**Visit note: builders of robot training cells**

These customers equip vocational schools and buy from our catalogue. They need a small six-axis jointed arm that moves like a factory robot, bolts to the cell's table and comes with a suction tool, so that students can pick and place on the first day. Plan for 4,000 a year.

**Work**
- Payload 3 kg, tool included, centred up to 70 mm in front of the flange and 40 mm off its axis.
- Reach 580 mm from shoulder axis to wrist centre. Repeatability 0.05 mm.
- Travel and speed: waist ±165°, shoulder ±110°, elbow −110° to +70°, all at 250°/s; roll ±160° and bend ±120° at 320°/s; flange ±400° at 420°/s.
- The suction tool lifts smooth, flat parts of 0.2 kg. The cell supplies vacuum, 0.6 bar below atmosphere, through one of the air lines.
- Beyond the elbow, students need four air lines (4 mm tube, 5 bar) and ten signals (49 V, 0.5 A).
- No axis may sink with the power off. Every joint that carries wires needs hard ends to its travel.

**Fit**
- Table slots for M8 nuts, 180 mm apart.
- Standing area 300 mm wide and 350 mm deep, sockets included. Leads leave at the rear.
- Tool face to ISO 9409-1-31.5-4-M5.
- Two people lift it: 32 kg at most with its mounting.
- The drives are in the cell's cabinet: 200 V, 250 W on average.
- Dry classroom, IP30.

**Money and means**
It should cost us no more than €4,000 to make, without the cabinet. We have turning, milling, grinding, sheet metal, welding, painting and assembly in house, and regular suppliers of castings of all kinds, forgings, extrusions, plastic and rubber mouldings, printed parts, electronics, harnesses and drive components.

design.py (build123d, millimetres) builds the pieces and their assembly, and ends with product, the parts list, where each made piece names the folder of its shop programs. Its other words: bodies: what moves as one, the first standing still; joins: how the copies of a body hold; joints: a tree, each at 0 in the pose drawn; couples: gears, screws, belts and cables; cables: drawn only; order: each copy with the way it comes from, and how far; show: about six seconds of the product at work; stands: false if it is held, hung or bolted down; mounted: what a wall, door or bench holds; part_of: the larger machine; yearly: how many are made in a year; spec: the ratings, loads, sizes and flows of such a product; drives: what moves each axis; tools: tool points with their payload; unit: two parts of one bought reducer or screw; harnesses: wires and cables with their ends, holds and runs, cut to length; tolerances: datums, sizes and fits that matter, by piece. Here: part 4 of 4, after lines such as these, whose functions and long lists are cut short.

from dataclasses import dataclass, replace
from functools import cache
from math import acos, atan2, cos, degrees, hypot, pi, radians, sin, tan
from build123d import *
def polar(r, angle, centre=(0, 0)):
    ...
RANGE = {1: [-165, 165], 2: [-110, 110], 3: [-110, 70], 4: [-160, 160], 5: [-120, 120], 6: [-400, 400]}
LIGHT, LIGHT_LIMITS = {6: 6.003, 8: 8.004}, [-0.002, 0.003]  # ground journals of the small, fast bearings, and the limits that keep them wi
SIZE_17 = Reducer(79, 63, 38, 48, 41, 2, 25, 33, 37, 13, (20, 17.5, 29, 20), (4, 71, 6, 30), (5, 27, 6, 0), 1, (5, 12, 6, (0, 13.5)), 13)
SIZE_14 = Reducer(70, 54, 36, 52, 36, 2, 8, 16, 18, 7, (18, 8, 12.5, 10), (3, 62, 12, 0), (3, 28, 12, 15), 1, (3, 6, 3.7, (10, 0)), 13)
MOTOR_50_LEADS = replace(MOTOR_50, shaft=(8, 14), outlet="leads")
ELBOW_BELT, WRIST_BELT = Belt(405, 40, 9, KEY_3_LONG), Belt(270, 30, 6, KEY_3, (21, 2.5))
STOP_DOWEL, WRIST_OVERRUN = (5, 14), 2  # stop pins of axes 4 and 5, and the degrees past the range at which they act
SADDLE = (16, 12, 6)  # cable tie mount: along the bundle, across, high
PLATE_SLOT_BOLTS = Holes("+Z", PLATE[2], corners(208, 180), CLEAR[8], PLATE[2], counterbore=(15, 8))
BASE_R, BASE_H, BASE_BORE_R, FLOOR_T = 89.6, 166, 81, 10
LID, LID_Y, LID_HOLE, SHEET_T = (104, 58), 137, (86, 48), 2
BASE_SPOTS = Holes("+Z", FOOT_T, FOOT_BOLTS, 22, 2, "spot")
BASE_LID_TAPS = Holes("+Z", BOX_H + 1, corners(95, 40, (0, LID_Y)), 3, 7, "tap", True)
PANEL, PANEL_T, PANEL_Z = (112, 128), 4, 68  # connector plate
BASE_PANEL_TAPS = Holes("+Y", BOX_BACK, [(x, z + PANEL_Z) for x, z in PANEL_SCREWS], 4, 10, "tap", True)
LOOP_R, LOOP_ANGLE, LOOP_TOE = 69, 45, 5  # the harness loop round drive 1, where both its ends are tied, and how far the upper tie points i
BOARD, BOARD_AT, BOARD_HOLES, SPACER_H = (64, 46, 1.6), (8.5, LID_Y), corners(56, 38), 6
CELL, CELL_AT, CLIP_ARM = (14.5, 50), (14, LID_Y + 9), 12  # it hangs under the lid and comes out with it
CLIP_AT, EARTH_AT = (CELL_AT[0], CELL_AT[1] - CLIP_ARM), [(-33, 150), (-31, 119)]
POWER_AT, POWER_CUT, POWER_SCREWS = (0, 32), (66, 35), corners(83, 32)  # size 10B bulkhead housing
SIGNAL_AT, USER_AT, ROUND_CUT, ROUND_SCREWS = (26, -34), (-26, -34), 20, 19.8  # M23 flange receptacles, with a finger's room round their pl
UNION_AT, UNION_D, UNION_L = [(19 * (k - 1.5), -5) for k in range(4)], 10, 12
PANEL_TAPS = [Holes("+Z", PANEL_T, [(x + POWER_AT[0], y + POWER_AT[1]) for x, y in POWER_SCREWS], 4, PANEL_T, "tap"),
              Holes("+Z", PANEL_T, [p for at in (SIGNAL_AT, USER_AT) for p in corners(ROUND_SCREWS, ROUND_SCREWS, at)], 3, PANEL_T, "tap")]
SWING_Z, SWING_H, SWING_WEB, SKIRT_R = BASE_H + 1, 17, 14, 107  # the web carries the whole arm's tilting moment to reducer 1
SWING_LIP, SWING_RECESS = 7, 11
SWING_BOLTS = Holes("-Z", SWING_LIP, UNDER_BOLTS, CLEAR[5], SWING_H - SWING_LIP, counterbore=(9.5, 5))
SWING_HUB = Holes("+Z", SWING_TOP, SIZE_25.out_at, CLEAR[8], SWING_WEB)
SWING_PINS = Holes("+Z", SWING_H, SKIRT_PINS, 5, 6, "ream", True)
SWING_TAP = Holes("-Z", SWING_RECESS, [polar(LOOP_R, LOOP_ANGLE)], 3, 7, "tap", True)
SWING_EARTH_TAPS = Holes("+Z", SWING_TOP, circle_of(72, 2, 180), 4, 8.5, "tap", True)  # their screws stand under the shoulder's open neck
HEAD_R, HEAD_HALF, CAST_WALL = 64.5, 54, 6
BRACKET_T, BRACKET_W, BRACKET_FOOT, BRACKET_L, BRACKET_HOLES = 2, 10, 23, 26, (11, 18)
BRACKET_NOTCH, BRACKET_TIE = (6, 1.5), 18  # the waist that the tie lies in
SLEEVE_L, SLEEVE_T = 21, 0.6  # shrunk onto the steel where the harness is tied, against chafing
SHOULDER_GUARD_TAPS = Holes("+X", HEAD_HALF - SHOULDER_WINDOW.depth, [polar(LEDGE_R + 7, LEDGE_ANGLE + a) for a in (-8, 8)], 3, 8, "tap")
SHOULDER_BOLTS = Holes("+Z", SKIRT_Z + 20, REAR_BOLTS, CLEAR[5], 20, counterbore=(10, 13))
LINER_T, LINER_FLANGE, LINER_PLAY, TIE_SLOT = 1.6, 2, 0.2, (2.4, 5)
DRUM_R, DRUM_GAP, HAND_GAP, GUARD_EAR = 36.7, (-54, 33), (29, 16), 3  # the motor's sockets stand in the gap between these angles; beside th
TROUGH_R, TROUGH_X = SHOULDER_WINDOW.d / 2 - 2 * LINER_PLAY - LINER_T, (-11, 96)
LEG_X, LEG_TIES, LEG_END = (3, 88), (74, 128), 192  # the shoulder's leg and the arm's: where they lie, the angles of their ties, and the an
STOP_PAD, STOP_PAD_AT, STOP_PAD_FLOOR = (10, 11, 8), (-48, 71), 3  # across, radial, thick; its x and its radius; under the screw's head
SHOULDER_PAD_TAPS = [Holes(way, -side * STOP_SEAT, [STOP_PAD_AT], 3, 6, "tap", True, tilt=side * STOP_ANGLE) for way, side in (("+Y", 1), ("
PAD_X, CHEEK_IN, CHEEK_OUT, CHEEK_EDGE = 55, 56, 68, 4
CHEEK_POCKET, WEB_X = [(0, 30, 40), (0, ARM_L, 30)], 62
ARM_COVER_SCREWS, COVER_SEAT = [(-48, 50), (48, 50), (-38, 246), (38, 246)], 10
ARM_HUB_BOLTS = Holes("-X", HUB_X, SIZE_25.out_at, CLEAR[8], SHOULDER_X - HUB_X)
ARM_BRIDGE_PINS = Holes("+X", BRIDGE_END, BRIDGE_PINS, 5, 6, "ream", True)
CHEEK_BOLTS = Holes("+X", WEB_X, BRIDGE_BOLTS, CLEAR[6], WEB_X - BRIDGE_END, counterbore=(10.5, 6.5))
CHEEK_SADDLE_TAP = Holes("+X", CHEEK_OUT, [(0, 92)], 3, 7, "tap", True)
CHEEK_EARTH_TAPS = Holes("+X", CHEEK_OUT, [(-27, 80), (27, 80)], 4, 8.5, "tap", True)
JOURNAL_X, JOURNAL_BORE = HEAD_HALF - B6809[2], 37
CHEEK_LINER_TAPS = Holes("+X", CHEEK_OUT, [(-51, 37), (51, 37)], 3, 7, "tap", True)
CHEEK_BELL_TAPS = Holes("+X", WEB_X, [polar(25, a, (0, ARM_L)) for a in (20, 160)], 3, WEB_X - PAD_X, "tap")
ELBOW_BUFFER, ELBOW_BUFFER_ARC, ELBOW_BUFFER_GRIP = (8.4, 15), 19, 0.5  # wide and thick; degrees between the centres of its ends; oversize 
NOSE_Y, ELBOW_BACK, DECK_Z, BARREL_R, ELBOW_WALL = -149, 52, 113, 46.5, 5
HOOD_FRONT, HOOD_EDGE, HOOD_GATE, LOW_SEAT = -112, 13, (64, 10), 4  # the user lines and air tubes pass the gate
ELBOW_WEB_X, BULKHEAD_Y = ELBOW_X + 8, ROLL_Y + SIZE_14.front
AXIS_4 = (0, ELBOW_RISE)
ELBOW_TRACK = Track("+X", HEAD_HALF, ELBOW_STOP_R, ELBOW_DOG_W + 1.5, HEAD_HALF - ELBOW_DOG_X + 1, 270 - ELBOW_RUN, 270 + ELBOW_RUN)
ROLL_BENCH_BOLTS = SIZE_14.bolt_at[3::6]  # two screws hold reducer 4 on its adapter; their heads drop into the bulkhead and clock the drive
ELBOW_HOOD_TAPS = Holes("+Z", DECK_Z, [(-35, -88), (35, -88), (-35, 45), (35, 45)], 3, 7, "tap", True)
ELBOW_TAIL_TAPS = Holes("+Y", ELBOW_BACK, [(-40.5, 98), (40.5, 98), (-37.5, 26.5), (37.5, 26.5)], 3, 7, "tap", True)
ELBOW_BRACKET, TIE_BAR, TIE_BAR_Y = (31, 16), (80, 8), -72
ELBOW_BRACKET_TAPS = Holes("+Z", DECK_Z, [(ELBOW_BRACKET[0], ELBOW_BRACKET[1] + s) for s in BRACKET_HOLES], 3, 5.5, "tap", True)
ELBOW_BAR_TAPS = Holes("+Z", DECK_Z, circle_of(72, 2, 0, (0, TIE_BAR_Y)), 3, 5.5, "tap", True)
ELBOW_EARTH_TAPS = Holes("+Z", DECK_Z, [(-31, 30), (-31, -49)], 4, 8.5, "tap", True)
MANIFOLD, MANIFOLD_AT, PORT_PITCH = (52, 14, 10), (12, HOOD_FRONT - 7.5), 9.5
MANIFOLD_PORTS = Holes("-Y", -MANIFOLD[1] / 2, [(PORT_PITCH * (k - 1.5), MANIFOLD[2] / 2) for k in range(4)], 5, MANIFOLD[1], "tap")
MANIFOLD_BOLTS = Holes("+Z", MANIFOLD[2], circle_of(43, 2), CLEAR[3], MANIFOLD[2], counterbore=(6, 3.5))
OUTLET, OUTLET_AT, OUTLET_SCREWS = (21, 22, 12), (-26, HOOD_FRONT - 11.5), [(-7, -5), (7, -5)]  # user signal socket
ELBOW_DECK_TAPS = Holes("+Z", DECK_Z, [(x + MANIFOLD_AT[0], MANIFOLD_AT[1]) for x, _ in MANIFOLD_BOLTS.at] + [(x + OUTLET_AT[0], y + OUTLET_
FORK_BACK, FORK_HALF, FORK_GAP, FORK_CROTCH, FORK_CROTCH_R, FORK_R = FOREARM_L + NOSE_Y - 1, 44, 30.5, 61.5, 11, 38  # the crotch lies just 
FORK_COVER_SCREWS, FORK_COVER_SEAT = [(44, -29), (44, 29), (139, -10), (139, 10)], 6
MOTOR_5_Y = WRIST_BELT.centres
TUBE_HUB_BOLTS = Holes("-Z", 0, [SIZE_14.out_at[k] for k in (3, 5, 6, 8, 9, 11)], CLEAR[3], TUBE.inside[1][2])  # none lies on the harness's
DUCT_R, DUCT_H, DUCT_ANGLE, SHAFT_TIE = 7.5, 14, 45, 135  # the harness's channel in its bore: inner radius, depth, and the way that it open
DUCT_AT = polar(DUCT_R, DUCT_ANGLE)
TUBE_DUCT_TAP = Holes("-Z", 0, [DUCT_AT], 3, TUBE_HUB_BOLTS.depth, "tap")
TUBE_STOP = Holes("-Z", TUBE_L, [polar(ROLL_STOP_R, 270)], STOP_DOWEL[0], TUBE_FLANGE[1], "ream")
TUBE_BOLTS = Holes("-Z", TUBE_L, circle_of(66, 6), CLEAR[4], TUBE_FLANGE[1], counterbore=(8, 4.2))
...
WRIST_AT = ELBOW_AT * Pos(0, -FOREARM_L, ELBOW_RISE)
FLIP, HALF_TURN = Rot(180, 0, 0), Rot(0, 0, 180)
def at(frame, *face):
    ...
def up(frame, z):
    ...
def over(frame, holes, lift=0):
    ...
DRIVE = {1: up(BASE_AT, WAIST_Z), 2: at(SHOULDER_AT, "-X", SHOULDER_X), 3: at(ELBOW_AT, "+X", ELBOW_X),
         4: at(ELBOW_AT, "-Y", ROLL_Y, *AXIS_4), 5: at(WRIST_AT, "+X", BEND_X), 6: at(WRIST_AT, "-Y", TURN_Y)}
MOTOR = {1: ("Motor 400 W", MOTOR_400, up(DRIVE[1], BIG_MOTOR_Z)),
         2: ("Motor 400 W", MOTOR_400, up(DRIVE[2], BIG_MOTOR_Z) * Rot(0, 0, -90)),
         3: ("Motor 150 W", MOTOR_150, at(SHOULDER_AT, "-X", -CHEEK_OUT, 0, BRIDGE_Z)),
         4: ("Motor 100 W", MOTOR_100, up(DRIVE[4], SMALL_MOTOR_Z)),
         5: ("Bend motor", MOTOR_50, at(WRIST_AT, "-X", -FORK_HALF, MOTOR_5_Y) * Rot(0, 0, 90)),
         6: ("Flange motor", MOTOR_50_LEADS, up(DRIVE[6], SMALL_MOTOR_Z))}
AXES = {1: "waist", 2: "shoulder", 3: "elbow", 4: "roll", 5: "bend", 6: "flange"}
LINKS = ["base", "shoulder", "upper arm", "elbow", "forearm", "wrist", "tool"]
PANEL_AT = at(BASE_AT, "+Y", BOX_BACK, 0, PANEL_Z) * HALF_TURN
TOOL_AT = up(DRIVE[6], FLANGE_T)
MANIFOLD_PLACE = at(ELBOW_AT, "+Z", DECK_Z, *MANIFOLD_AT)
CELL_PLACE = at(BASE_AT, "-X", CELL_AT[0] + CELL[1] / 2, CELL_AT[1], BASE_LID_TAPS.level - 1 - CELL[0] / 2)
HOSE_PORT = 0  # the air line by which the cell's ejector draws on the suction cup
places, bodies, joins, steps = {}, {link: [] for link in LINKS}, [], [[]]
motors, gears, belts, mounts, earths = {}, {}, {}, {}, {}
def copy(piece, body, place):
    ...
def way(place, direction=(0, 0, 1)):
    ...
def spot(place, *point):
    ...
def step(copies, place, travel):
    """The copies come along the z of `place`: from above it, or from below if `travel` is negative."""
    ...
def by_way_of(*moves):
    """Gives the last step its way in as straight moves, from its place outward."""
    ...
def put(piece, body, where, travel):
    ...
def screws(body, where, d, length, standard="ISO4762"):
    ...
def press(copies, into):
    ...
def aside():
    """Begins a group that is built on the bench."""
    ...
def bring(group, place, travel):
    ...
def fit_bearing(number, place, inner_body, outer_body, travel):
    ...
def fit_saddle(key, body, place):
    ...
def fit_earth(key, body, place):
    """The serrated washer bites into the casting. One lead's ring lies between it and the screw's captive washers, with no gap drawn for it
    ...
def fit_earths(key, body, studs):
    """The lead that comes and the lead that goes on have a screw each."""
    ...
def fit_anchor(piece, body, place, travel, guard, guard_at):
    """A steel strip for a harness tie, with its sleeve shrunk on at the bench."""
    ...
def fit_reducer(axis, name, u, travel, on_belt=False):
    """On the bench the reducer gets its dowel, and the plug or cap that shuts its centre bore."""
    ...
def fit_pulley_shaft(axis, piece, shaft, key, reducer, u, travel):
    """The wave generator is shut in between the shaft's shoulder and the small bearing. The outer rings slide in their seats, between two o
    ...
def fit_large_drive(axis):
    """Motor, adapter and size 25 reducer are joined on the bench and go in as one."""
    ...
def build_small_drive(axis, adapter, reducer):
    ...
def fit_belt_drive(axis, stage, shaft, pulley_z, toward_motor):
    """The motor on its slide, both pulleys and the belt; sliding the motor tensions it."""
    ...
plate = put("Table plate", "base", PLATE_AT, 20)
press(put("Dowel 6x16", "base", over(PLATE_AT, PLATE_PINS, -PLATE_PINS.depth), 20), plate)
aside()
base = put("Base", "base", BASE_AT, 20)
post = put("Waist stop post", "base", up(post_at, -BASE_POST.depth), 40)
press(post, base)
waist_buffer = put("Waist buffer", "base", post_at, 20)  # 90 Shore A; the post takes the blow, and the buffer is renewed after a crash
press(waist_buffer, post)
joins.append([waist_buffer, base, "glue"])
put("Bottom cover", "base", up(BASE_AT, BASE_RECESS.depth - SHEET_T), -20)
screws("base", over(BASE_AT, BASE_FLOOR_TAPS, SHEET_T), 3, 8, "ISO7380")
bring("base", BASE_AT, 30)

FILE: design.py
put("Washer M10", "base", over(BASE_AT, BASE_SPOTS, -BASE_SPOTS.depth), 20)
put("Foot screw", "base", over(BASE_AT, BASE_SPOTS, 2 - BASE_SPOTS.depth), 45)
fit_saddle("floor", "base", at(BASE_AT, "+Z", FLOOR_T, *polar(LOOP_R, LOOP_ANGLE)) * Rot(0, 0, LOOP_ANGLE - 90))
fit_earths("base", "base", [at(BASE_AT, "+Z", FLOOR_T, *p) for p in EARTH_AT])
board_at = at(BASE_AT, "+Z", FLOOR_T + SPACER_H, *BOARD_AT)
put("Board spacer", "base", [at(board_at, "+Z", -SPACER_H, *p) for p in BOARD_HOLES], 20)
put("Encoder board", "base", board_at, 130)
by_way_of([0, 0, 15], [0, 70, 0])
screws("base", [at(board_at, "+Z", BOARD[2], *p) for p in BOARD_HOLES], 3, 6, "ISO7380")
fit_large_drive(1)

# Swing plate, shoulder and drive 2
aside()
swing = put("Swing plate", "shoulder", SWING_AT, 20)
press(put("Dowel 5x12", "shoulder", over(SWING_AT, SWING_PINS, -SWING_PINS.depth), 20), swing)
fit_saddle("swing", "shoulder", over(SWING_AT, SWING_TAP)[0] * Rot(0, 0, LOOP_TOE - LOOP_ANGLE - 90))
bring("swing plate", SWING_AT, 50)
screws("shoulder", over(SWING_AT, SWING_HUB), 8, 25)
fit_earths("swing", "shoulder", over(SWING_AT, SWING_EARTH_TAPS))
aside()
put("Shoulder", "shoulder", SHOULDER_AT, 30)
for tap in SHOULDER_PAD_TAPS:
    put("Stop pad", "shoulder", over(SHOULDER_AT, tap), 20)
    screws("shoulder", over(SHOULDER_AT, tap, STOP_PAD_FLOOR), 3, 8, "ISO7380")
bring("shoulder", SHOULDER_AT, 30)
screws("shoulder", over(SHOULDER_AT, SHOULDER_BOLTS, -SHOULDER_BOLTS.counterbore[1]), 5, 16)
screws("shoulder", over(SWING_AT, SWING_BOLTS, -SWING_BOLTS.counterbore[1]), 5, 12)
guard = put("Motor guard", "shoulder", SHOULDER_AT, 20)
by_way_of([80, 0, 0])
guard_screws = screws("shoulder", over(SHOULDER_AT, SHOULDER_GUARD_TAPS, GUARD_EAR), 3, 10)  # the harness is tied to it through the empty seat of drive 2
fit_large_drive(2)

# Upper arm, reducer 3, elbow housing and motor 3
arm = put("Upper arm", "upper arm", SHOULDER_AT, 20)
by_way_of([-160, 0, 0])
screws("upper arm", over(SHOULDER_AT, ARM_HUB_BOLTS), 8, 20)
press(put("Shaft seal 8", "upper arm", at(ELBOW_AT, "+X", -CHEEK_OUT), -15), arm)
fit_pulley_shaft(3, "Elbow pulley shaft", ELBOW_SHAFT, ELBOW_BELT.key, "Reducer 17", SIZE_17, 40)
gears[3].append(fit_reducer(3, "Reducer 17", SIZE_17, 50, on_belt=True))
screws("upper arm", [at(DRIVE[3], "+Z", -SIZE_17.front, *p) for p in SIZE_17.bolt_at], 4, 16)
elbow = copy("Elbow housing", "elbow", ELBOW_AT)
step([elbow], DRIVE[3], 60)
screws("elbow", [at(ELBOW_AT, "+X", ELBOW_WEB_X, *p) for p in SIZE_17.out_at], 5, 16)
fit_belt_drive(3, ELBOW_BELT, ELBOW_SHAFT, ELBOW_PULLEY_Z, -90)

# Cable cheek with the elbow's idle bearing
press(put("Dowel 5x12", "upper arm", over(SHOULDER_AT, ARM_BRIDGE_PINS, -ARM_BRIDGE_PINS.depth), 20), arm)
idle = fit_bearing("6809", at(ELBOW_AT, "+X", JOURNAL_X), "upper arm", "elbow", 20)
for end_angle, flip in ((ELBOW_TRACK.start, Location()), (ELBOW_TRACK.end, Pos(0, 0, ELBOW_BUFFER[1]) * FLIP)):
    cushion = copy("Elbow buffer", "elbow", at(ELBOW_AT, "+X", HEAD_HALF - ELBOW_TRACK.depth) * Rot(0, 0, end_angle) * flip)
    step([cushion], DRIVE[3], 30)
    press(cushion, elbow)
    joins.append([cushion, elbow, "glue"])
step([copy("Cable cheek", "upper arm", SHOULDER_AT)], DRIVE[3], 60)
press(idle[1], elbow)  # one ring of each idle bearing floats, as the reducer locates the joint
screws("upper arm", over(SHOULDER_AT, CHEEK_BOLTS, -CHEEK_BOLTS.counterbore[1]), 6, 25)
liner = copy("Cheek liner", "upper arm", SHOULDER_AT)
step([liner], DRIVE[3], 60)
put("Journal liner", "upper arm", at(ELBOW_AT, "+X", WEB_X), 30)
for taps, length in ((CHEEK_LINER_TAPS, 8), (CHEEK_BELL_TAPS, 6)):
    screws("upper arm", over(SHOULDER_AT, taps, LINER_FLANGE), 3, length, "ISO7380")
fit_saddle("arm", "upper arm", over(SHOULDER_AT, CHEEK_SADDLE_TAP)[0] * Rot(0, 0, 90))
fit_earths("arm", "upper arm", over(SHOULDER_AT, CHEEK_EARTH_TAPS))

# Drive 4, and what stands on the elbow's deck
build_small_drive(4, "Roll adapter", "Roll reducer")
screws("elbow", [at(DRIVE[4], "+Z", -SIZE_14.front, *p) for p in ROLL_BENCH_BOLTS], 3, 16)
bring("drive 4", DRIVE[4], -130)
screws("elbow", over(DRIVE[4], ROLL_ADAPTER_HOLES[0]), 3, 22)
by_way_of([0, 130, 0])
elbow_bracket_at = at(ELBOW_AT, "+Z", DECK_Z + BRACKET_T, *ELBOW_BRACKET) * Rot(0, 0, -90) * FLIP
on_tongue = Pos(-BRACKET_T / 2, 0, BRACKET_L + 1 - SLEEVE_L)
fit_anchor("Cable bracket", "elbow", elbow_bracket_at, -40, "Bracket sleeve", on_tongue)
fit_anchor("Tie bar", "elbow", at(ELBOW_AT, "+Z", DECK_Z, 0, TIE_BAR_Y), 20, "Bar sleeve", Pos(-SLEEVE_L / 2, 0, BRACKET_T / 2) * Rot(0, 90, 0))
screws("elbow", over(ELBOW_AT, ELBOW_BRACKET_TAPS, BRACKET_T) + over(ELBOW_AT, ELBOW_BAR_TAPS, BRACKET_T), 3, 6, "ISO7380")
for key, place in zip(("elbow", "deck"), over(ELBOW_AT, ELBOW_EARTH_TAPS)):
    fit_earth(key, "elbow", place)
aside()
put("Air manifold", "elbow", MANIFOLD_PLACE, 20)
ports = over(MANIFOLD_PLACE, MANIFOLD_PORTS)
inlets_at = [up(port, -MANIFOLD[1]) * FLIP * Rot(0, 0, 30) for port in ports]
inlets = put("Air fitting", "elbow", inlets_at, 20)
put("Air elbow", "elbow", ports[HOSE_PORT], 20)
screws("elbow", ports[:HOSE_PORT] + ports[HOSE_PORT + 1:], 5, 5, "ISO4026")  # with thread sealant, they plug the spare ports
bring("manifold", MANIFOLD_PLACE, 30)
outlet_at = at(ELBOW_AT, "+Z", DECK_Z, *OUTLET_AT)
put("User outlet", "elbow", outlet_at, 20)
screws("elbow", over(ELBOW_AT, ELBOW_DECK_TAPS, MANIFOLD[2] - MANIFOLD_BOLTS.counterbore[1]), 3, 12)

# Forearm on its roll shaft. Its harness is threaded, tied and wound tight on the shaft at the bench; the plugs go ahead through the nose and come up through the deck.
aside()
tube = put("Roll shaft", "forearm", DRIVE[4], 20)
press(fit_bearing("6809", at(ELBOW_AT, "+Y", NOSE_Y, *AXIS_4), "forearm", "elbow", 110)[0], tube)
press(put("Dowel {}x{}".format(*STOP_DOWEL), "forearm", over(DRIVE[4], TUBE_STOP, -TUBE_STOP.depth), 20), tube)
put("Roll duct", "forearm", DRIVE[4] * Rot(0, 0, DUCT_ANGLE - 90), 120)
put(buy_screw(3, 6, "ISO7380"), "forearm", at(DRIVE[4], "+Z", TUBE_DUCT_TAP.depth + LINER_FLANGE, *DUCT_AT), 120)
aside()
fork = put("Forearm fork", "forearm", WRIST_AT, 20)
press(put("Dowel 5x12", "forearm", over(WRIST_AT, FORK_JOINT_PINS, -FORK_JOINT_PINS.depth), 60), fork)
step([copy("Fork cheek", "forearm", WRIST_AT)], DRIVE[5], 60)
put(buy_screw(4, 16), "forearm", over(WRIST_AT, FORK_CHEEK_BOLTS, -FORK_CHEEK_BOLTS.counterbore[1]), 60)
bring("fork", DRIVE[4], 30)
screws("forearm", over(DRIVE[4], TUBE_BOLTS, -TUBE_BOLTS.counterbore[1]), 4, 12)
fork_bracket_at = at(WRIST_AT, "-X", FORK_HALF + BRACKET_T, *FORK_BRACKET) * Rot(0, 0, -90)
fit_anchor("Cable bracket", "forearm", fork_bracket_at, -40, "Bracket sleeve", on_tongue)
screws("forearm", over(WRIST_AT, FORK_BRACKET_TAPS, BRACKET_T), 3, 8, "ISO7380")
fit_earth("fork", "forearm", over(WRIST_AT, FORK_EARTH_TAP)[0])
bring("forearm", DRIVE[4], 120)
screws("forearm", [at(DRIVE[4], "+Z", TUBE_HUB_BOLTS.depth, *p) for p in TUBE_HUB_BOLTS.at], 3, 10)
by_way_of([0, -300, 0])
joins.append([put("Access plug", "forearm", at(WRIST_AT, "-Y", FORK_CROTCH), 100), fork, "snap"])

# Wrist body on reducer 5: the driver reaches its screws through the open idle side
aside()
put("Wrist body", "wrist", WRIST_AT, 20)
put("Wrist cap", "wrist", at(WRIST_AT, "+Y", WRIST_BACK) * HALF_TURN, 25)
screws("wrist", over(WRIST_AT, WRIST_CAP_TAPS, WRIST_CAP_SEAT), 3, 8)
bring("wrist body", DRIVE[6], 100)
bend_output = fit_reducer(5, "Bend reducer", SIZE_14, -30, on_belt=True)
screws("wrist", over(WRIST_AT, WRIST_HUB_SPOTS, -WRIST_HUB_SPOTS.depth), 3, 8)
by_way_of([90, 0, 0])
fit_pulley_shaft(5, "Wrist pulley shaft", WRIST_SHAFT, WRIST_BELT.key, "Bend reducer", SIZE_14, -30)
gears[5].append(bend_output)
aside()
cap = put("Input cap", "forearm", DRIVE[5], 20)
press(put("Shaft seal 8", "forearm", up(DRIVE[5], CAP_END), -15), cap)
bring("input cap", DRIVE[5], -30)
screws("forearm", over(DRIVE[5], INPUT_CAP_HOLES, -INPUT_CAP_HOLES.counterbore[1]), 3, 16)
put("Bend stop pin", "forearm", over(WRIST_AT, FORK_STOP, -FORK_STOP.counterbore[1]), 30)

# Drive 6, whose leads go ahead through the idle side and lie in the wrist's groove as it slides in; the trunnion, with its bearing, then goes over them
build_small_drive(6, "Wrist adapter", "Flange reducer")
screws("wrist", [at(DRIVE[6], "+Z", -SIZE_14.front, *p) for p in SHORT_BOLTS], 3, 12)
bring("drive 6", DRIVE[6], 100)
screws("wrist", [at(DRIVE[6], "+Z", -SIZE_14.front, *p) for p in LONG_BOLTS], 3, 20)
anchor_at, trunnion_at = at(WRIST_AT, "+X", ANCHOR_X), at(WRIST_AT, "+X", 0)
anchor = put("Lead anchor", "wrist", anchor_at, 40)
aside()
trunnion = put("Wrist trunnion", "forearm", trunnion_at, 20)
press(fit_bearing("6805", up(trunnion_at, IDLE_X), "forearm", "wrist", -20)[0], trunnion)
bring("trunnion", trunnion_at, 40)
screws("forearm", over(trunnion_at, TRUNNION_HOLES, -0.09), 3, 8, "ISO10642")

# Motor 5 and the flange
fit_belt_drive(5, WRIST_BELT, WRIST_SHAFT, WRIST_PULLEY_Z, 0)
fit_saddle("fork", "forearm", at(WRIST_AT, "+X", FORK_HALF, *FORK_SADDLE) * HALF_TURN)
aside()
flange = put("Tool flange", "tool", DRIVE[6], 20)
press(put("Dowel 5x12", "tool", over(DRIVE[6], FLANGE_PIN, -FLANGE_PIN.depth), 20), flange)
bring("tool flange", DRIVE[6], 20)
screws("tool", over(DRIVE[6], FLANGE_BOLTS, -FLANGE_BOLTS.counterbore[1]), 3, 12)

# The connector plate and the covers
aside()
put("Connector plate", "base", PANEL_AT, 20)
for socket, where in (("Power socket", POWER_AT), ("Encoder socket", SIGNAL_AT), ("User socket", USER_AT)):
    put(socket, "base", at(PANEL_AT, "+Z", PANEL_T, *where), 30)
screws("base", over(PANEL_AT, PANEL_TAPS[0], 4), 4, 8)
screws("base", over(PANEL_AT, PANEL_TAPS[1], 3), 3, 6)
unions = put("Air union", "base", [at(PANEL_AT, "+Z", PANEL_T, *p) for p in UNION_AT], 30)
put("Union nut", "base", [at(PANEL_AT, "-Z", 0, *p) for p in UNION_AT], 30)
bring("connector plate", PANEL_AT, 40)
screws("base", over(BASE_AT, BASE_PANEL_TAPS, PANEL_T), 4, 10)
aside()
put("Box lid", "base", at(BASE_AT, "+Z", BASE_LID_TAPS.level, 0, LID_Y), 20)
aside()
cell = put("Backup battery", "base", CELL_PLACE, 20)
clip_at = at(BASE_AT, "-Z", BASE_LID_TAPS.level, *CLIP_AT) * Rot(0, 0, 90)
step([copy("Battery clip", "base", clip_at)], CELL_PLACE, 40)
joins.append(["Battery clip-1", cell, "clamp"])
bring("battery", clip_at, 30)
screws("base", up(clip_at, -SHEET_T) * FLIP, 3, 8, "ISO7380")
put("Nut M3", "base", up(clip_at, 2), 20)
bring("box lid", BASE_AT, 30)
by_way_of([0, 0, 22], [0, 120, 0])
screws("base", over(BASE_AT, BASE_LID_TAPS, SHEET_T), 3, 8, "ISO7380")
for turn_by in (0, 180):
    for cover, link, place, points, seat in (("Arm cover", "upper arm", at(SHOULDER_AT * Rot(0, 0, turn_by), "+X", CHEEK_OUT), ARM_COVER_SCREWS, COVER_SEAT),
                                             ("Fork cover", "forearm", at(WRIST_AT * Rot(0, turn_by, 0), "+X", FORK_HALF), FORK_COVER_SCREWS, FORK_COVER_SEAT)):
        put(cover, link, place, 50)
        screws(link, [at(place, "+Z", seat, *p) for p in points], 3, seat + 6)
put("Elbow hood", "elbow", ELBOW_AT, 40)
put("Elbow tail cover", "elbow", at(ELBOW_AT, "+Y", ELBOW_BACK) * HALF_TURN, 40)
for taps in (ELBOW_HOOD_TAPS, ELBOW_TAIL_TAPS):
    screws("elbow", over(ELBOW_AT, taps, LOW_SEAT), 3, 10)

# Suction tool
put("Cup holder", "tool", TOOL_AT, 20)

put("Tool screw", "tool", over(TOOL_AT, HOLDER_BOLTS, -HOLDER_BOLTS.counterbore[1]), 27)
tool_port = over(TOOL_AT, HOLDER_PORT)[0]
put("Air fitting", "tool", tool_port, 20)
put("Suction cup", "tool", up(TOOL_AT, TOOL_L), 20)

# The finished arm is lifted from its stand onto the cell's table
put("Table screw", "base", over(PLATE_AT, PLATE_SLOT_BOLTS, -PLATE_SLOT_BOLTS.counterbore[1]), 40)


# ---------------------------------------------------------------- wiring, but for the outer hoses
# The drives, the brake outputs and the two-channel stop circuit are in the controller's cabinet; a stop cuts both rails of the power socket.
# Rails: 200 V three-phase from each drive by the power socket: up to 2.6 A for motors 1 and 2, 1.6 A for 3, 1.1 A for 4, 5 and 6, and 3.5 times that at peak;
#        24 V and up to 0.36 A for each brake by the same socket and the same motor lead;
#        5 V 0.6 A for the six encoders by the encoder socket and the encoder board, fused there at 1.1 A;
#        3.6 V from the backup battery through the board, which keeps the encoders' turn counts.
# No signal lies unscreened beside the phases. Each encoder's RS-485 pair is screened as far as the encoder socket: the screens pass every plug on a pin of their own,
# and the board's spacers earth them to the base. Ten user lines (49 V 0.5 A) run in two screened cables, earthed in the cabinet through poles 11 and 12.
# Every motor has its own earth core back to the power socket, and a 1.5 mm2 lead bonds each link to the next, with one conductor to a ring and one ring to a screw.
# The user lines and four air tubes (5 bar) end on the elbow. All wire is high-flex, and every run that bends is sleeved in braid.

PHASES = {1: ("AWG22", 2.6), 2: ("AWG22", 2.6), 3: ("AWG24", 1.6), 4: ("AWG26", 1.1), 5: ("AWG26", 1.1), 6: ("AWG26", 1.1)}
MOTOR_CORES = [("U", "red"), ("V", "white"), ("W", "black"), ("PE", "green-yellow"), ("BRAKE", "yellow"), ("BRAKE_0V", "blue")]
FLEX = "PTFE flex 600 V"
EARTH_LEAD, WRIST_EARTH = f"1.5 mm2 {FLEX} green-yellow", "AWG18"  # the earth core of motor 6 bonds the wrist as well
ENCODER_CABLE = {"kind": "6x0.08 screened twisted-pair robot cable", "d": 3.4}
USER_CABLE = {"kind": "6x0.08 screened robot cable", "d": 2.9}
DATA_PAIR = {"kind": "3x0.05 screened twisted-pair robot cable", "d": 1.4}  # of encoder 6, whose supply wires lie loose beside it round axis 5
LINK_CABLE = {"kind": "7x0.08 screened twisted-pair cable", "d": 3.6}  # in all four the last core is the screen's drain wire
USER_COLOURS = ("white", "brown", "green", "yellow", "pink")
BUNDLE_R = {"floor": 8.4, "swing": 8.4, "shoulder": 8.2, "arm": 8, "elbow": 8.3, "bay": 4.8, "fork": 2.8}
LOOP_LEG, ROLL_TURNS = 83, 2.875  # degrees of each leg of the waist loop; turns round the roll shaft
COIL_Y = TIE_BAR_Y + 9  # the turns round the roll shaft begin here
SHAFT_TIE_TOE, SHAFT_TIE_SLOPE = 8, 0.6  # the last turn crosses the shaft's bar aslant, toward the window: degrees inward, and slope along the shaft
COIL_R, COIL_TURNS = 19, 10  # of the tool's air line
COIL_PATH = [(31, 138, 68), (69, 70, 61), (86, 0, 41), (73, -62, 17), (54, -112, 9)]  # from the wrist centre


def encoder_cores(axis):
    return [("+5V", "red", 0.1), ("GND", "black", 0.1), ("VBAT", "orange", 0.01), (f"SD{axis}_P", "blue", 0.02), (f"SD{axis}_N", "white", 0.02), ("SCREEN", "grey", 0)]


def link_cores(axes):
    return [*(core for axis in axes for core in encoder_cores(axis)[3:5]), encoder_cores(1)[-1]]


def end(on_copy, by, place, **words):
    return {"on": on_copy, "by": by, "at": spot(place, 0, 0, 0), "out": way(place), "row": way(place, (1, 0, 0)), **words}


def inline_plugs(other, body, frame, side, plugs):
    return {name: {"by": plug, "body": body, "mates": f"{other}.{name}", "at": spot(frame, *point), "out": [0, side, 0], "row": [1, 0, 0]} for name, plug, point in plugs}


def hood_plugs(other, side):
    """The forearm's harness parts from the arm's under the elbow's hood."""
    return inline_plugs(other, "elbow", ELBOW_AT, side, [("wrist power", "Micro-Fit 2x6", (-24, -14, 118)), ("wrist data", "DF11 2x6", (-22, -14, 127))])


def fork_plugs(other, side):
    """Motor 6 comes with leads, which are plugged under the fork's cover."""
    return inline_plugs(other, "forearm", WRIST_AT, side, [("motor 6", "Micro-Fit 2x3", (50, MOTOR_5_Y - 2.5, 23)), ("encoder 6", "DF11 2x3", (52, MOTOR_5_Y - 2.5, 13))])


def battery_plug(other, side):
    return inline_plugs(other, "base", BASE_AT, side, [("battery", "JST SM 2", (-33, 132, 120))])


def motor_ends(axis):
    _, m, place = MOTOR[axis]
    mouths = [place * plane.location for plane in sockets(m)]
    return {f"motor {axis}": end(motors[axis]["brake" if m.outlet == "front" else "encoder"], "Micro-Fit 2x3", mouths[0]), f"encoder {axis}": end(motors[axis]["encoder"], "JST PH 6", mouths[1])}


def board_end(ref):
    return {"board": "Encoder board-1", "ref": ref, "keyed": "numbered sleeves and stepped lengths"}


def earth_end(key, out):
    stud, place = earths[key]
    return {f"{key} earth": {"on": stud, "by": "ring M4", "at": spot(place, 0, 0, 0), "out": out, "row": way(place)}}


def later(after, entries):
    """Ends and holds that are plugged or closed at a later step than their harness is laid."""
    return {name: {**entry, "after": after} for name, entry in entries.items()}


def motor_wires(axis, start, stop, skip=(0, 0)):
    """`skip` counts the pins that come before this motor's in each of the two plugs."""
    size, amps = PHASES[axis]
    sizes = (size, size, size, WRIST_EARTH if axis == 6 else size, "AWG26", "AWG26")
    return [[net if net == "PE" else f"{net}_{axis}", f"{start}.{skip[0] + pin}", f"{stop}.{skip[1] + pin}", f"{sizes[pin - 1]} {FLEX} {colour}", (amps, amps, amps, 0, 0.36, 0.36)[pin - 1]]
            for pin, (net, colour) in enumerate(MOTOR_CORES, 1)]


def earth_wires(*leads):
    return [["PE", f"{start} earth.1", f"{stop} earth.1", EARTH_LEAD] for start, stop in leads]


def user_cable(k):
    """Five user lines, and their screen on a pole of its own."""
    lines = [[f"USER_{pin}", str(pin), str(pin), colour, 0.5] for pin, colour in enumerate(USER_COLOURS, 1 + k * len(USER_COLOURS))]
    return {**USER_CABLE, "from": "user in", "to": "user out", "cores": [*lines, ["USER_SCREEN", str(11 + k), str(11 + k), "grey", 0]]}


def screened(kind, cores, start, stop, skip=(0, 0)):
    return {**kind, "from": start, "to": stop, "cores": [[net, str(skip[0] + pin), str(skip[1] + pin), colour, amps] for pin, (net, colour, amps) in enumerate(cores, 1)]}


def braided(*run):
    return {"via": list(run), "cover": "braid"}


def tie(to, place, point, along):
    return {"tie": to, "at": spot(place, *point), "along": way(place, along)}


def saddle_tie(key):
    return tie(*mounts[key], (0, 0, SADDLE[2] + BUNDLE_R[key]), (1, 0, 0))


def via(frame, *points):
    return [spot(frame, *p) for p in points]


def rolling_loop(r, levels, ties, bend):
    """A U that lies on a cylinder and rolls as the joint turns. Its legs run at two levels, from the angles of their ties to that of the bend."""
    half = (levels[1] - levels[0]) / 2
    reach = degrees(half / r) * (1 if bend > ties[0] else -1)
    first, second = ([(start + (bend - start) * k / 4, level) for k in (1, 2, 3)] for start, level in zip(ties, levels))
    turns = first + [(bend + reach * sin(k * pi / 6), levels[0] + half - half * cos(k * pi / 6)) for k in range(7)] + second[::-1]
    return [(*polar(r, a), level) for a, level in turns]


def waist_loop():
    levels = FLOOR_T + SADDLE[2] + BUNDLE_R["floor"], SWING_Z + SWING_RECESS - SADDLE[2] - BUNDLE_R["swing"]
    return via(BASE_AT, *rolling_loop(LOOP_R, levels, (LOOP_ANGLE, LOOP_ANGLE), LOOP_ANGLE - LOOP_LEG))


def shoulder_loop():
    return via(at(SHOULDER_AT, "+X", 0), *rolling_loop((DRUM_R + TROUGH_R) / 2, LEG_X, LEG_TIES, LEG_END))


def leg_tie(to, leg, r):
    return tie(to, SHOULDER_AT, (LEG_X[leg], *polar(r, LEG_TIES[leg])), (0, *polar(1, LEG_TIES[leg] + 90)))


def roll_coil(start, stop):
    """A helix round the roll shaft, which winds tighter one way and opens the other."""
    count = round(8 * ROLL_TURNS)
    return via(ELBOW_AT, *[(x, start + (stop - start) * k / count, z) for k in range(1, count) for x, z in [polar(32 + 4 * (k == 1) - 3 * (k == count - 1), 90 - 45 * k, AXIS_4)]])


def hose_coil():
    """The turns of the tool's air line, from the elbow's deck round the side of the wrist."""
    path, points, count = Edge.make_spline([Vector(p) for p in COIL_PATH]), [], 8 * COIL_TURNS + 4
    for k in range(count + 1):
        centre, along = path @ (k / count), path % (k / count)
        across = Vector(0, 0, 1).cross(along).normalized()
        a, b = polar(COIL_R, 135 - 45 * k)
        points.append(["elbow" if k < 6 else "forearm" if centre.Y > 0 else "wrist", spot(WRIST_AT, *(centre + across * a + along.cross(across) * b))])
    return points


TUBE_KIND = {"kind": "PU hose 4x2.5", "d": HOSE_D}
union_inside = [at(PANEL_AT, "-Z", -UNION_L, *p) for p in UNION_AT]
ON_SHOULDER, ON_ARM, ON_DECK, FOREARM_IN = guard_screws[-1], earths["arm out"][0], "User outlet-1", "Access plug-1"
# This harness is laid in the open base, and threaded through each link as that goes on. The waist loop is long enough to be tied to the swing plate while that is held above the base.
# Service loops in the box let the connector plate stand 110 mm off. Through axis 3 the wires, cables and tubes lie loose and greased, so that each takes the twist by itself.
arm_harness = {
    "name": "Arm", "after": "@drive 1",
    "ends": {"power": end("Power socket-1", "heavy-duty 43", at(PANEL_AT, "-Z", PANEL_T - 10, *POWER_AT), drawn="Power socket-1", amps=10),
             "user in": end("User socket-1", "M23 12", at(PANEL_AT, "-Z", PANEL_T - 6, *USER_AT), drawn="User socket-1"),
             **{f"air in {k}": end(unions[k], "fitting", union_inside[k]) for k in range(4)},
             **{f"board {axis}": board_end(f"J{axis}") for axis in AXES},
             **motor_ends(1), **earth_end("base in", [-0.2, -1, 0]), **earth_end("base out", [0, -1, 0]),
             **later(earths["swing out"][0], {**earth_end("swing in", [0.2, 1, 0]), **earth_end("swing out", [-0.2, 1, 0])}),
             **later(arm, motor_ends(2)),
             **later(ON_ARM, {**motor_ends(3), **earth_end("arm in", [0, 0, 1]), **earth_end("arm out", [0, 0, 1])}),
             **later(ON_DECK, {**motor_ends(4), **earth_end("elbow", [1, 0, 0]), "user out": end("User outlet-1", "lead", at(outlet_at, "+Y", OUTLET[1] / 2, 3, 5), pitch=1),
                               **{f"air out {k}": end(inlets[k], "fitting", up(inlets_at[k], FITTING_L)) for k in range(4)}}),
             **later(FOREARM_IN, hood_plugs("Forearm", 1))},
    "holds": {"box": {"at": spot(BASE_AT, 12, 82, 56), "along": [-0.4, 0.7, 0.6]}, "panel": {"at": spot(BASE_AT, 20, 126, 94), "along": [-0.3, 0.2, -1]}, "floor": saddle_tie("floor"),
              **later("@swing plate", {"swing": saddle_tie("swing")}),
              "neck": {"at": spot(SHOULDER_AT, -5, 47, -66), "along": [0, 0, 1]},
              **later(ON_SHOULDER, {"shoulder": leg_tie(guard, 0, drum_r(LEG_X[0]) + BUNDLE_R["shoulder"])}),
              **later(ON_ARM, {"cheek": leg_tie(liner, 1, TROUGH_R - BUNDLE_R["shoulder"]), "arm": saddle_tie("arm")}),
              **later(ON_DECK, {"elbow": tie("Bracket sleeve-1", elbow_bracket_at, (BUNDLE_R["elbow"], 0, BRACKET_TIE), (0, 0, -1))}),
              "hood": {"at": spot(ELBOW_AT, 24, -26, 121), "along": [-0.2, -1, 0]}},
    "runs": [braided("power", 200, *via(BASE_AT, (-2, 135, 102), (-16, 100, 112), (-38, 90, 100), (-36, 108, 78), (-8, 104, 70)), "box"),
             ["box", 135, *via(BASE_AT, (10, 86, 80), (26, 82, 104), (36, 102, 117), (26, 121, 110)), "panel"],
             ["user in", 90, *via(BASE_AT, (18, 130, 60), (25, 146, 38)), "panel"], *[[f"air in {k}", length, "panel"] for k, length in enumerate((51, 53, 61, 74))],
             *[[f"board {axis}", length, "box"] for axis, length in zip(AXES, (60, 56, 57, 69, 65, 66))],
             ["base in earth", 125, *via(BASE_AT, (-42, 112, 18), (-26, 80, 24), (2, 66, 30)), "box"],
             ["base out earth", 90, *via(BASE_AT, (-22, 84, 18), (0, 68, 26)), "box"],
             ["motor 1", 76, *via(BASE_AT, (-6, 42, 15), (4, 58, 22)), "box"],
             ["encoder 1", 60, *via(BASE_AT, (8, 52, 56)), "box"],
             ["box", 63, "floor"],
             braided("floor", 415, *waist_loop(), "swing"),
             braided("swing", 102, *via(BASE_AT, (18, 64, 168), (-3, 55, 192)), "neck", 128, *via(SHOULDER_AT, (-1, 47, -10), (1, 41, 22)), "shoulder"),
             ["neck", 68, "swing in earth"], ["neck", 74, "swing out earth"],
             ["neck", 118, *via(SHOULDER_AT, (10, 42, -38), (44, 34, -24), (66, 33, -22), (76, 34, -15)), "motor 2"],
             ["neck", 117, *via(SHOULDER_AT, (6, 50, -32), (16, 44, -2), (38, 36, 8)), "encoder 2"],
             braided("shoulder", 280, *shoulder_loop(), "cheek", 66, "arm"),
             ["arm", 45, "motor 3"], ["arm", 49, *via(SHOULDER_AT, (83, 4, 108), (77, 8, 122)), "encoder 3"],
             *[["arm", 90, *via(SHOULDER_AT, (80, 12 * side, 122), (74, 26 * side, 122)), f"arm {end_name} earth"] for side, end_name in ((-1, "in"), (1, "out"))],
             ["arm", 299, *via(ELBOW_AT, (77, 0, -110), (76, 0, -45), (69, 0, -12), (52, 0, 1), (31, 2, 12), (24, 6, 34), (30, 8, 60)), "elbow"],
             ["elbow", 52, "hood"],
             ["hood", 105, *via(ELBOW_AT, (8, -42, 121), (-6, -26, 110), (-7, -5, 97)), "motor 4"],
             ["elbow", 139, *via(ELBOW_AT, (20, 4, 121), (2, 6, 112), (5, 24, 97)), "encoder 4"],
             ["hood", 105, "user out"], *[["hood", length, f"air out {k}"] for k, length in enumerate((85, 80, 80, 80))],
             ["elbow", 95, *via(ELBOW_AT, (18, 16, 122), (-12, 16, 120)), "wrist power"],
             ["elbow", 95, *via(ELBOW_AT, (18, 18, 123), (-10, 18, 126)), "wrist data"],
             ["elbow", 80, *via(ELBOW_AT, (16, 24, 122)), "elbow earth"]],
    "wires": [*(wire for axis in (1, 2, 3, 4) for wire in motor_wires(axis, "power", f"motor {axis}", (6 * (axis - 1), 0))),
              *(wire for axis in (5, 6) for wire in motor_wires(axis, "power", "wrist power", (6 * (axis - 1), 6 * (axis - 5)))),
              ["PE", "power.43", "base in earth.1", EARTH_LEAD], *earth_wires(("base out", "swing in"), ("swing out", "arm in"), ("arm out", "elbow"))],
    "cables": [*(screened(ENCODER_CABLE, encoder_cores(axis), f"board {axis}", f"encoder {axis}") for axis in (1, 2, 3, 4)),
               *(screened(ENCODER_CABLE, encoder_cores(axis), f"board {axis}", "wrist data", (0, 6 * (axis - 5))) for axis in (5, 6)),
               user_cable(0), user_cable(1), *({**TUBE_KIND, "from": f"air in {k}", "to": f"air out {k}"} for k in range(4))],
}
forearm_harness = {
    "name": "Forearm", "after": earths["fork"][0],
    "ends": {**earth_end("fork", [0, 1, 0]),
             "jacket 5": {"by": "strip", "body": "forearm", "at": spot(WRIST_AT, 57, MOTOR_5_Y + 12, -4), "along": [0, -0.9, -0.45]},  # its cores and drain wire take the last bend under the cover
             **later(FOREARM_IN, {**hood_plugs("Arm", -1), **earth_end("deck", [1, 0, 0])}),
             **later(flange, {**motor_ends(5), **fork_plugs("Wrist leads", 1)})},
    "holds": {**later(FOREARM_IN, {"bar": tie("Bar sleeve-1", ELBOW_AT, (3, COIL_Y, DECK_Z), (0.87, 0.05, -0.49))}),
              "shaft": tie("Roll shaft-1", DRIVE[4], (*polar(24.5, SHAFT_TIE), (TUBE_WINDOW[0] + TUBE_SLIT[1]) / 2), (*polar(1, SHAFT_TIE - 90 - SHAFT_TIE_TOE), SHAFT_TIE_SLOPE)),
              "bay": tie("Bracket sleeve-2", fork_bracket_at, (BUNDLE_R["bay"], 0, BRACKET_TIE), (0, 0, 1))},
    "runs": [["wrist power", 65, *via(ELBOW_AT, (-19, -52, 123)), "bar"], ["wrist data", 65, *via(ELBOW_AT, (-19, -52, 126)), "bar"], ["deck earth", 32, "bar"],
             braided("bar", 590, *roll_coil(COIL_Y, -106), "shaft", 106, *via(DRIVE[4], (0, 23, 62), (9, 12, 76), (6, 5, 95), (6, 5, 112), (13, 6, 124)), "bay"),
             ["bay", 44, "motor 6"], ["bay", 45, "encoder 6"], ["bay", 92, *via(WRIST_AT, (50, 108, -8), (50, 84, -20)), "fork earth"],
             ["bay", 62, *via(WRIST_AT, (48, 120, 6), (59, 103, 4)), "motor 5"],
             ["bay", 43, "jacket 5", 20, "encoder 5"]],
    "wires": [*(wire for axis in (5, 6) for wire in motor_wires(axis, "wrist power", f"motor {axis}", (6 * (axis - 5), 0))), *earth_wires(("deck", "fork")),
              *([net, f"jacket 5.{pin}", f"encoder 5.{pin}", f"AWG28 {FLEX} {colour}", amps] for pin, (net, colour, amps) in enumerate(encoder_cores(5), 1))],
    "cables": [screened(ENCODER_CABLE, encoder_cores(axis), "wrist data", stop, (6 * (axis - 5), 0)) for axis, stop in ((5, "jacket 5"), (6, "encoder 6"))],
}
# The leads of motor 6 leave its moulded outlet as one round bundle. Between the anchor and the fork's tie they lie in a half turn round axis 5.
wrist_leads = {
    "name": "Wrist leads", "after": "@drive 6",
    "ends": {"leads": end(motors[6]["stator"], "mould", MOTOR[6][2] * sockets(MOTOR_50_LEADS)[0].location), **later(flange, fork_plugs("Forearm", -1))},
    "holds": later(flange, {"anchor": tie(anchor, anchor_at, (ANCHOR_TIE, 0, ANCHOR_NOTCH[0]), (0, 0, 1)), "fork": saddle_tie("fork")}),
    "runs": [["leads", 20, "anchor"], braided("anchor", 148, *via(WRIST_AT, (49, 3, -1), (56, -8, -4), (53, -21, 2), (51, -17, 17), (51, 5, 23), (52, 30, 16)), "fork"),
             ["fork", 33, "motor 6"], ["fork", 36, "encoder 6"]],
    "wires": [*motor_wires(6, "leads", "motor 6"),
              *([net, f"leads.{6 + pin}", f"encoder 6.{pin}", f"AWG28 {FLEX} {colour}", amps] for pin, (net, colour, amps) in enumerate(encoder_cores(6)[:3], 1))],
    "cables": [screened(DATA_PAIR, encoder_cores(6)[3:], "leads", "encoder 6", (9, 3))],
}
LINK_SUPPLY, LINK_DATA = [("+5V_IN", "red", 0.6), ("GND", "black", 0.6)], [link_cores((1, 2, 3)), link_cores((4, 5, 6))]
encoder_link = {
    "name": "Encoder link", "after": flange,
    "ends": {"board": board_end("J7"), "socket": end("Encoder socket-1", "M23 17", at(PANEL_AT, "-Z", PANEL_T - 6, *SIGNAL_AT), drawn="Encoder socket-1")},
    "runs": [["board", 160, *via(BASE_AT, (6, 146, 46), (-6, 118, 52), (-28, 110, 44), (-31, 138, 35)), "socket"]],
    "wires": [[net, f"board.{pin}", f"socket.{pin}", f"AWG26 {FLEX} {colour}", amps] for pin, (net, colour, amps) in enumerate(LINK_SUPPLY, 1)],
    "cables": [screened(LINK_CABLE, cores, "board", "socket", (len(LINK_SUPPLY) + k * len(cores),) * 2) for k, cores in enumerate(LINK_DATA)],
}
BATTERY_CORES = [("BAT", "red"), ("GND", "black")]
# The battery's plug comes up through the lid's hole with it.
battery_extension = {
    "name": "Battery extension", "after": "Encoder board-1",
    "ends": {"board": board_end("J8"), **later("@box lid", battery_plug("Battery lead", 1))},
    "runs": [{"via": ["battery", 175, *via(BASE_AT, (-42, 152, 104), (-44, 134, 80), (-44, 120, 56), (-24, 134, 46)), "board"], "cover": "twisted"}],
    "wires": [[net, f"battery.{pin}", f"board.{pin}", f"AWG26 {colour}", 0.01] for pin, (net, colour) in enumerate(BATTERY_CORES, 1)],
}
battery_lead = {
    "name": "Battery lead", "after": "@box lid",
    "ends": {"cell": end(cell, "lead", up(CELL_PLACE, CELL[1]), pitch=2), **battery_plug("Battery extension", -1)},
    "runs": [{"via": ["cell", 75, *via(BASE_AT, (-20, 138, 127), (-20, 112, 122)), "battery"], "cover": "twisted"}],
    "wires": [[net, f"cell.{pin}", f"battery.{pin}", f"AWG26 {colour}", 0.01] for pin, (net, colour) in enumerate(BATTERY_CORES, 1)],
}
supply_hoses = {
    "name": "Supply hoses",
    "ends": {**{f"port {k}": end(unions[k], "fitting", at(PANEL_AT, "+Z", PANEL_T + UNION_L, *p)) for k, p in enumerate(UNION_AT)},
             "valves": {"by": "open", "at": spot(PLATE_AT, 74, 240, 0), "out": [0, 0, 1]}},
    "holds": {"wrap": {"at": spot(BASE_AT, 34, 234, 72), "along": [0.3, 0.8, 0.5]}},
    "runs": [*[[f"port {k}", length, "wrap"] for k, length in enumerate((52, 58, 71, 90))], {"via": ["wrap", 145, *via(BASE_AT, (54, 256, 82), (70, 252, 46)), "valves"], "cover": "spiral"}],
    "cables": [{**TUBE_KIND, "kind": f"{TUBE_KIND['kind']} black", "from": f"port {k}", "to": "valves"} for k in range(4)],
}


# The tool's air line is a bought PU coil, 4 x 2.5, heat-set to its shape and pushed into its two fittings.
coil_start, coil_end = at(ports[HOSE_PORT], "+Y", ELBOW_FITTING[1], 0, ELBOW_FITTING[0]), up(tool_port, FITTING_L)
coiled_hose = {"d": HOSE_D, "finish": "#f58634 plastic",
               "through": [["elbow", spot(coil_start, 0, 0, 0), way(coil_start)], *hose_coil(), ["tool", spot(coil_end, 0, 0, 0), way(coil_end, (0, 0, -1))]]}

@cache
def shape(piece):
    make, *sizes = shapes[piece]
    return make(*sizes)


def copies(piece):
    return [place * shape(piece) for place in places[piece]]


if __name__ == "__main__":
    assembly = Compound(children=[
        *copies("Table plate"),  # Table plate
        *copies("Base"),  # Base
        *copies("Bottom cover"),  # Bottom cover
        *copies("Box lid"),  # Box lid
        *copies("Connector plate"),  # Connector plate
        *copies("Encoder board"),  # Encoder board
        *copies("Motor adapter"),  # Motor adapter
        *copies("Swing plate"),  # Swing plate
        *copies("Waist buffer"),  # Waist buffer
        *copies("Shoulder"),  # Shoulder
        *copies("Cable bracket"),  # Cable bracket
        *copies("Upper arm"),  # Upper arm
        *copies("Cable cheek"),  # Cable cheek
        *copies("Arm cover"),  # Arm cover
        *copies("Motor slide"),  # Motor slide
        *copies("Elbow pulley shaft"),  # Elbow pulley shaft
        *copies("Elbow housing"),  # Elbow housing
        *copies("Elbow hood"),  # Elbow hood
        *copies("Elbow tail cover"),  # Elbow tail cover
        *copies("Tie bar"),  # Tie bar
        *copies("Air manifold"),  # Air manifold
        *copies("Roll adapter"),  # Roll adapter
        *copies("Roll shaft"),  # Roll shaft
        *copies("Forearm fork"),  # Forearm fork
        *copies("Fork cheek"),  # Fork cheek
        *copies("Fork cover"),  # Fork cover
        *copies("Input cap"),  # Input cap
        *copies("Wrist pulley shaft"),  # Wrist pulley shaft
        *copies("Wrist trunnion"),  # Wrist trunnion
        *copies("Wrist body"),  # Wrist body
        *copies("Wrist cap"),  # Wrist cap
        *copies("Wrist adapter"),  # Wrist adapter
        *copies("Tool flange"),  # Tool flange
        *copies("Cup holder"),  # Cup holder
        *copies("Elbow buffer"),  # Elbow buffer
        *copies("Bore plug"),  # Bore plug
        *copies("Motor guard"),  # Motor guard
        *copies("Cheek liner"),  # Cheek liner
        *copies("Journal liner"),  # Journal liner
        *copies("Roll duct"),  # Roll duct
        *copies("Lead anchor"),  # Lead anchor
        *copies("Bend stop pin"),  # Bend stop pin
        *copies("Motor 400 W stator"),  # Motor 400 W stator
        *copies("Motor 400 W rotor"),  # Motor 400 W rotor
        *copies("Motor 400 W brake"),  # Motor 400 W brake
        *copies("Motor 400 W encoder"),  # Motor 400 W encoder
        *copies("Motor 150 W stator"),  # Motor 150 W stator
        *copies("Motor 150 W rotor"),  # Motor 150 W rotor
        *copies("Motor 150 W brake"),  # Motor 150 W brake
        *copies("Motor 150 W encoder"),  # Motor 150 W encoder
        *copies("Motor 100 W stator"),  # Motor 100 W stator
        *copies("Motor 100 W rotor"),  # Motor 100 W rotor
        *copies("Motor 100 W brake"),  # Motor 100 W brake
        *copies("Motor 100 W encoder"),  # Motor 100 W encoder
        *copies("Bend motor stator"),  # Bend motor stator
        *copies("Bend motor rotor"),  # Bend motor rotor
        *copies("Bend motor brake"),  # Bend motor brake
        *copies("Bend motor encoder"),  # Bend motor encoder
        *copies("Flange motor stator"),  # Flange motor stator
        *copies("Flange motor rotor"),  # Flange motor rotor
        *copies("Flange motor brake"),  # Flange motor brake
        *copies("Flange motor encoder"),  # Flange motor encoder
        *copies("Reducer 25 ring"),  # Reducer 25 ring
        *copies("Reducer 25 output"),  # Reducer 25 output
        *copies("Reducer 25 wave generator"),  # Reducer 25 wave generator
        *copies("Reducer 17 ring"),  # Reducer 17 ring
        *copies("Reducer 17 output"),  # Reducer 17 output
        *copies("Reducer 17 wave generator"),  # Reducer 17 wave generator
        *copies("Roll reducer ring"),  # Roll reducer ring
        *copies("Roll reducer output"),  # Roll reducer output
        *copies("Roll reducer wave generator"),  # Roll reducer wave generator
        *copies("Bend reducer ring"),  # Bend reducer ring
        *copies("Bend reducer output"),  # Bend reducer output
        *copies("Bend reducer wave generator"),  # Bend reducer wave generator
        *copies("Flange reducer ring"),  # Flange reducer ring
        *copies("Flange reducer output"),  # Flange reducer output
        *copies("Flange reducer wave generator"),  # Flange reducer wave generator
        *copies("Bearing 686 inner"),  # Bearing 686 inner
        *copies("Bearing 686 outer"),  # Bearing 686 outer
        *copies("Bearing 688 inner"),  # Bearing 688 inner
        *copies("Bearing 688 outer"),  # Bearing 688 outer
        *copies("Bearing 6805 inner"),  # Bearing 6805 inner
        *copies("Bearing 6805 outer"),  # Bearing 6805 outer
        *copies("Bearing 6809 inner"),  # Bearing 6809 inner
        *copies("Bearing 6809 outer"),  # Bearing 6809 outer
        *copies("O ring 67"),  # O ring 67
        *copies("O ring 48"),  # O ring 48
        *copies("O ring 52"),  # O ring 52
        *copies("O ring 38"),  # O ring 38
        *copies("O ring 11"),  # O ring 11
        *copies("Shaft seal 14"),  # Shaft seal 14
        *copies("Shaft seal 8"),  # Shaft seal 8
        *copies("Sealing cap"),  # Sealing cap
        *copies("Dowel 3x6"),  # Dowel 3x6
        *copies("Dowel 5x12"),  # Dowel 5x12
        *copies("Dowel 5x14"),  # Dowel 5x14
        *copies("Dowel 6x16"),  # Dowel 6x16
        *copies("Key 5x5x14"),  # Key 5x5x14
        *copies("Key 3x3x10"),  # Key 3x3x10
        *copies("Key 3x3x6"),  # Key 3x3x6
        *copies("Belt 405"),  # Belt 405
        *copies("Elbow motor pulley"),  # Elbow motor pulley
        *copies("Elbow input pulley"),  # Elbow input pulley
        *copies("Elbow cam spacer"),  # Elbow cam spacer
        *copies("Belt 270"),  # Belt 270
        *copies("Bend motor pulley"),  # Bend motor pulley
        *copies("Bend input pulley"),  # Bend input pulley
        *copies("Bend cam spacer"),  # Bend cam spacer
        *copies("Waist stop post"),  # Waist stop post
        *copies("Stop pad"),  # Stop pad
        *copies("Washer M10"),  # Washer M10
        *copies("Washer M4"),  # Washer M4
        *copies("Earth washer"),  # Earth washer
        *copies("Earth screw"),  # Earth screw
        *copies("Nut M3"),  # Nut M3
        *copies("Foot screw"),  # Foot screw
        *copies("Tool screw"),  # Tool screw
        *copies("Table screw"),  # Table screw
        *copies("Tie mount"),  # Tie mount
        *copies("Bracket sleeve"),  # Bracket sleeve
        *copies("Bar sleeve"),  # Bar sleeve
        *copies("Board spacer"),  # Board spacer
        *copies("Backup battery"),  # Backup battery
        *copies("Battery clip"),  # Battery clip
        *copies("Power socket"),  # Power socket
        *copies("Encoder socket"),  # Encoder socket
        *copies("User socket"),  # User socket
        *copies("User outlet"),  # User outlet
        *copies("Air union"),  # Air union
        *copies("Union nut"),  # Union nut
        *copies("Air fitting"),  # Air fitting
        *copies("Air elbow"),  # Air elbow
        *copies("Access plug"),  # Access plug
        *copies("Suction cup"),  # Suction cup
        *copies("Button screw M3x8"),  # Button screw M3x8
        *copies("Button screw M3x6"),  # Button screw M3x6
        *copies("Cap screw M5x14"),  # Cap screw M5x14
        *copies("Cap screw M5x12"),  # Cap screw M5x12
        *copies("Cap screw M5x16"),  # Cap screw M5x16
        *copies("Cap screw M5x30"),  # Cap screw M5x30
        *copies("Cap screw M8x20"),  # Cap screw M8x20
        *copies("Cap screw M8x25"),  # Cap screw M8x25
        *copies("Cap screw M3x10"),  # Cap screw M3x10
        *copies("Cap screw M4x16"),  # Cap screw M4x16
        *copies("Set screw M3x6"),  # Set screw M3x6
        *copies("Cap screw M4x10"),  # Cap screw M4x10
        *copies("Cap screw M4x12"),  # Cap screw M4x12
        *copies("Cap screw M6x25"),  # Cap screw M6x25
        *copies("Cap screw M3x8"),  # Cap screw M3x8
        *copies("Cap screw M3x16"),  # Cap screw M3x16
        *copies("Cap screw M3x22"),  # Cap screw M3x22
        *copies("Set screw M5x5"),  # Set screw M5x5
        *copies("Cap screw M3x12"),  # Cap screw M3x12
        *copies("Cap screw M3x20"),  # Cap screw M3x20
        *copies("Countersunk screw M3x8"),  # Countersunk screw M3x8
        *copies("Cap screw M4x8"),  # Cap screw M4x8
        *copies("Cap screw M3x6"),  # Cap screw M3x6
    ])

# Speed, rated and peak torque (the reducer's: each motor gives more through it), and ratio of each axis.
# With the arm leaning back over the connector box (waist within 60 degrees of zero), the controller ends the shoulder's travel at -90.
RATINGS = {1: (250, 87, 204, 100), 2: (250, 87, 204, 100), 3: (250, 31, 70, 100), 4: (320, 5.4, 16, 80), 5: (320, 5.4, 16, 80), 6: (420, 3.7, 12, 50)}
DIRECTIONS = {1: [0, 0, 1], 2: [1, 0, 0], 3: [1, 0, 0], 4: [0, -1, 0], 5: [1, 0, 0], 6: [0, -1, 0]}
CENTRES = {1: DRIVE[1], 2: SHOULDER_AT, 3: ELBOW_AT, 4: DRIVE[4], 5: WRIST_AT, 6: DRIVE[6]}


def hinge(axis, name, moves, place, **words):
    return {"name": name, "type": "hinge", "on": LINKS[axis - 1], "moves": moves, "at": spot(place, 0, 0, 0), "axis": DIRECTIONS[axis], **words}


product = {
    "name": "Six-axis training cell arm",
    "yearly": 4000,  # a catalogue arm, which cell builders buy in
    "pieces": pieces,
    "bodies": bodies,
    "joins": joins,
    "tolerances": {name: {"features": [{"at": [-d / 2, 0, (low + high) / 2], "size": LIGHT_LIMITS, "ra": 0.4} for d, low, high in shaft.outside if d in LIGHT.values()]}
                   for name, shaft in (("Elbow pulley shaft", ELBOW_SHAFT), ("Wrist pulley shaft", WRIST_SHAFT))},
    "joints": [*(hinge(k, name, LINKS[k], CENTRES[k], range=RANGE[k]) for k, name in AXES.items()),
               *(hinge(k, f"{name} rotor", f"{name} rotor", MOTOR[k][2]) for k, name in AXES.items()),
               *(hinge(k, f"{AXES[k]} input", f"{AXES[k]} input", DRIVE[k]) for k in belts)],
    "couples": [*({"follows": f"{name} {'input' if k in belts else 'rotor'}", "drive": name, "ratio": -RATINGS[k][3], "between": gears[k], "unit": True} for k, name in AXES.items()),
                *({"follows": f"{AXES[k]} rotor", "drive": f"{AXES[k]} input", "between": stage["between"][::-1], "belt": stage["belt"]} for k, stage in belts.items())],
    "drives": [{"joint": name, "by": [motors[k]["stator"], motors[k]["rotor"]], "speed": RATINGS[k][0], "rated": RATINGS[k][1], "peak": RATINGS[k][2], "brake": True} for k, name in AXES.items()],
    "tools": [{"on": flange, "at": spot(TOOL_AT, 0, 0, 0), "payload_kg": 3}],
    "harnesses": [arm_harness, forearm_harness, wrist_leads, encoder_link, battery_extension, battery_lead, supply_hoses],
    "cables": [coiled_hose],
    "order": steps[0],
    "show": [{"move": {"waist": -45, "shoulder": 25, "elbow": 20, "bend": 45}, "seconds": 1.1},
             {"move": {"shoulder": 42, "elbow": 22, "bend": 26}, "seconds": 0.6},
             {"move": {"shoulder": 10, "elbow": 0, "bend": 80}, "seconds": 0.7},
             {"move": {"waist": 60, "shoulder": 20, "elbow": -10, "roll": 85, "bend": -50, "flange": 90}, "seconds": 1.4},
             {"move": {"waist": 125, "shoulder": 42, "elbow": 22, "roll": 0, "bend": 26, "flange": -45}, "seconds": 1.3},
             {"move": {"waist": 0, "shoulder": 0, "elbow": 0, "bend": 0, "flange": 0}, "seconds": 1.3}],
    "stands": False,
    "mounted": [plate, *(f"Table screw-{k}" for k in range(1, 5))],
    "part_of": "training cell with a slotted table",
    "spec": {"grams": 27400,
             "volts": 200, "watts": 250, "ip": 30, "mates": [[flange, "PCD 31.5"]],
             "flows": [{"of": "air", "bar": 5, "in": spot(inlets_at[HOSE_PORT], 0, 0, FITTING_L - 2), "out": spot(coil_start, 0, 0, -2), "bore": 1.8},
                       {"of": "air", "bar": 1, "in": spot(TOOL_AT, 0, 0, TOOL_L + CUP_L - 6), "out": spot(coil_end, 0, 0, -2), "bore": 1.8}]},
}
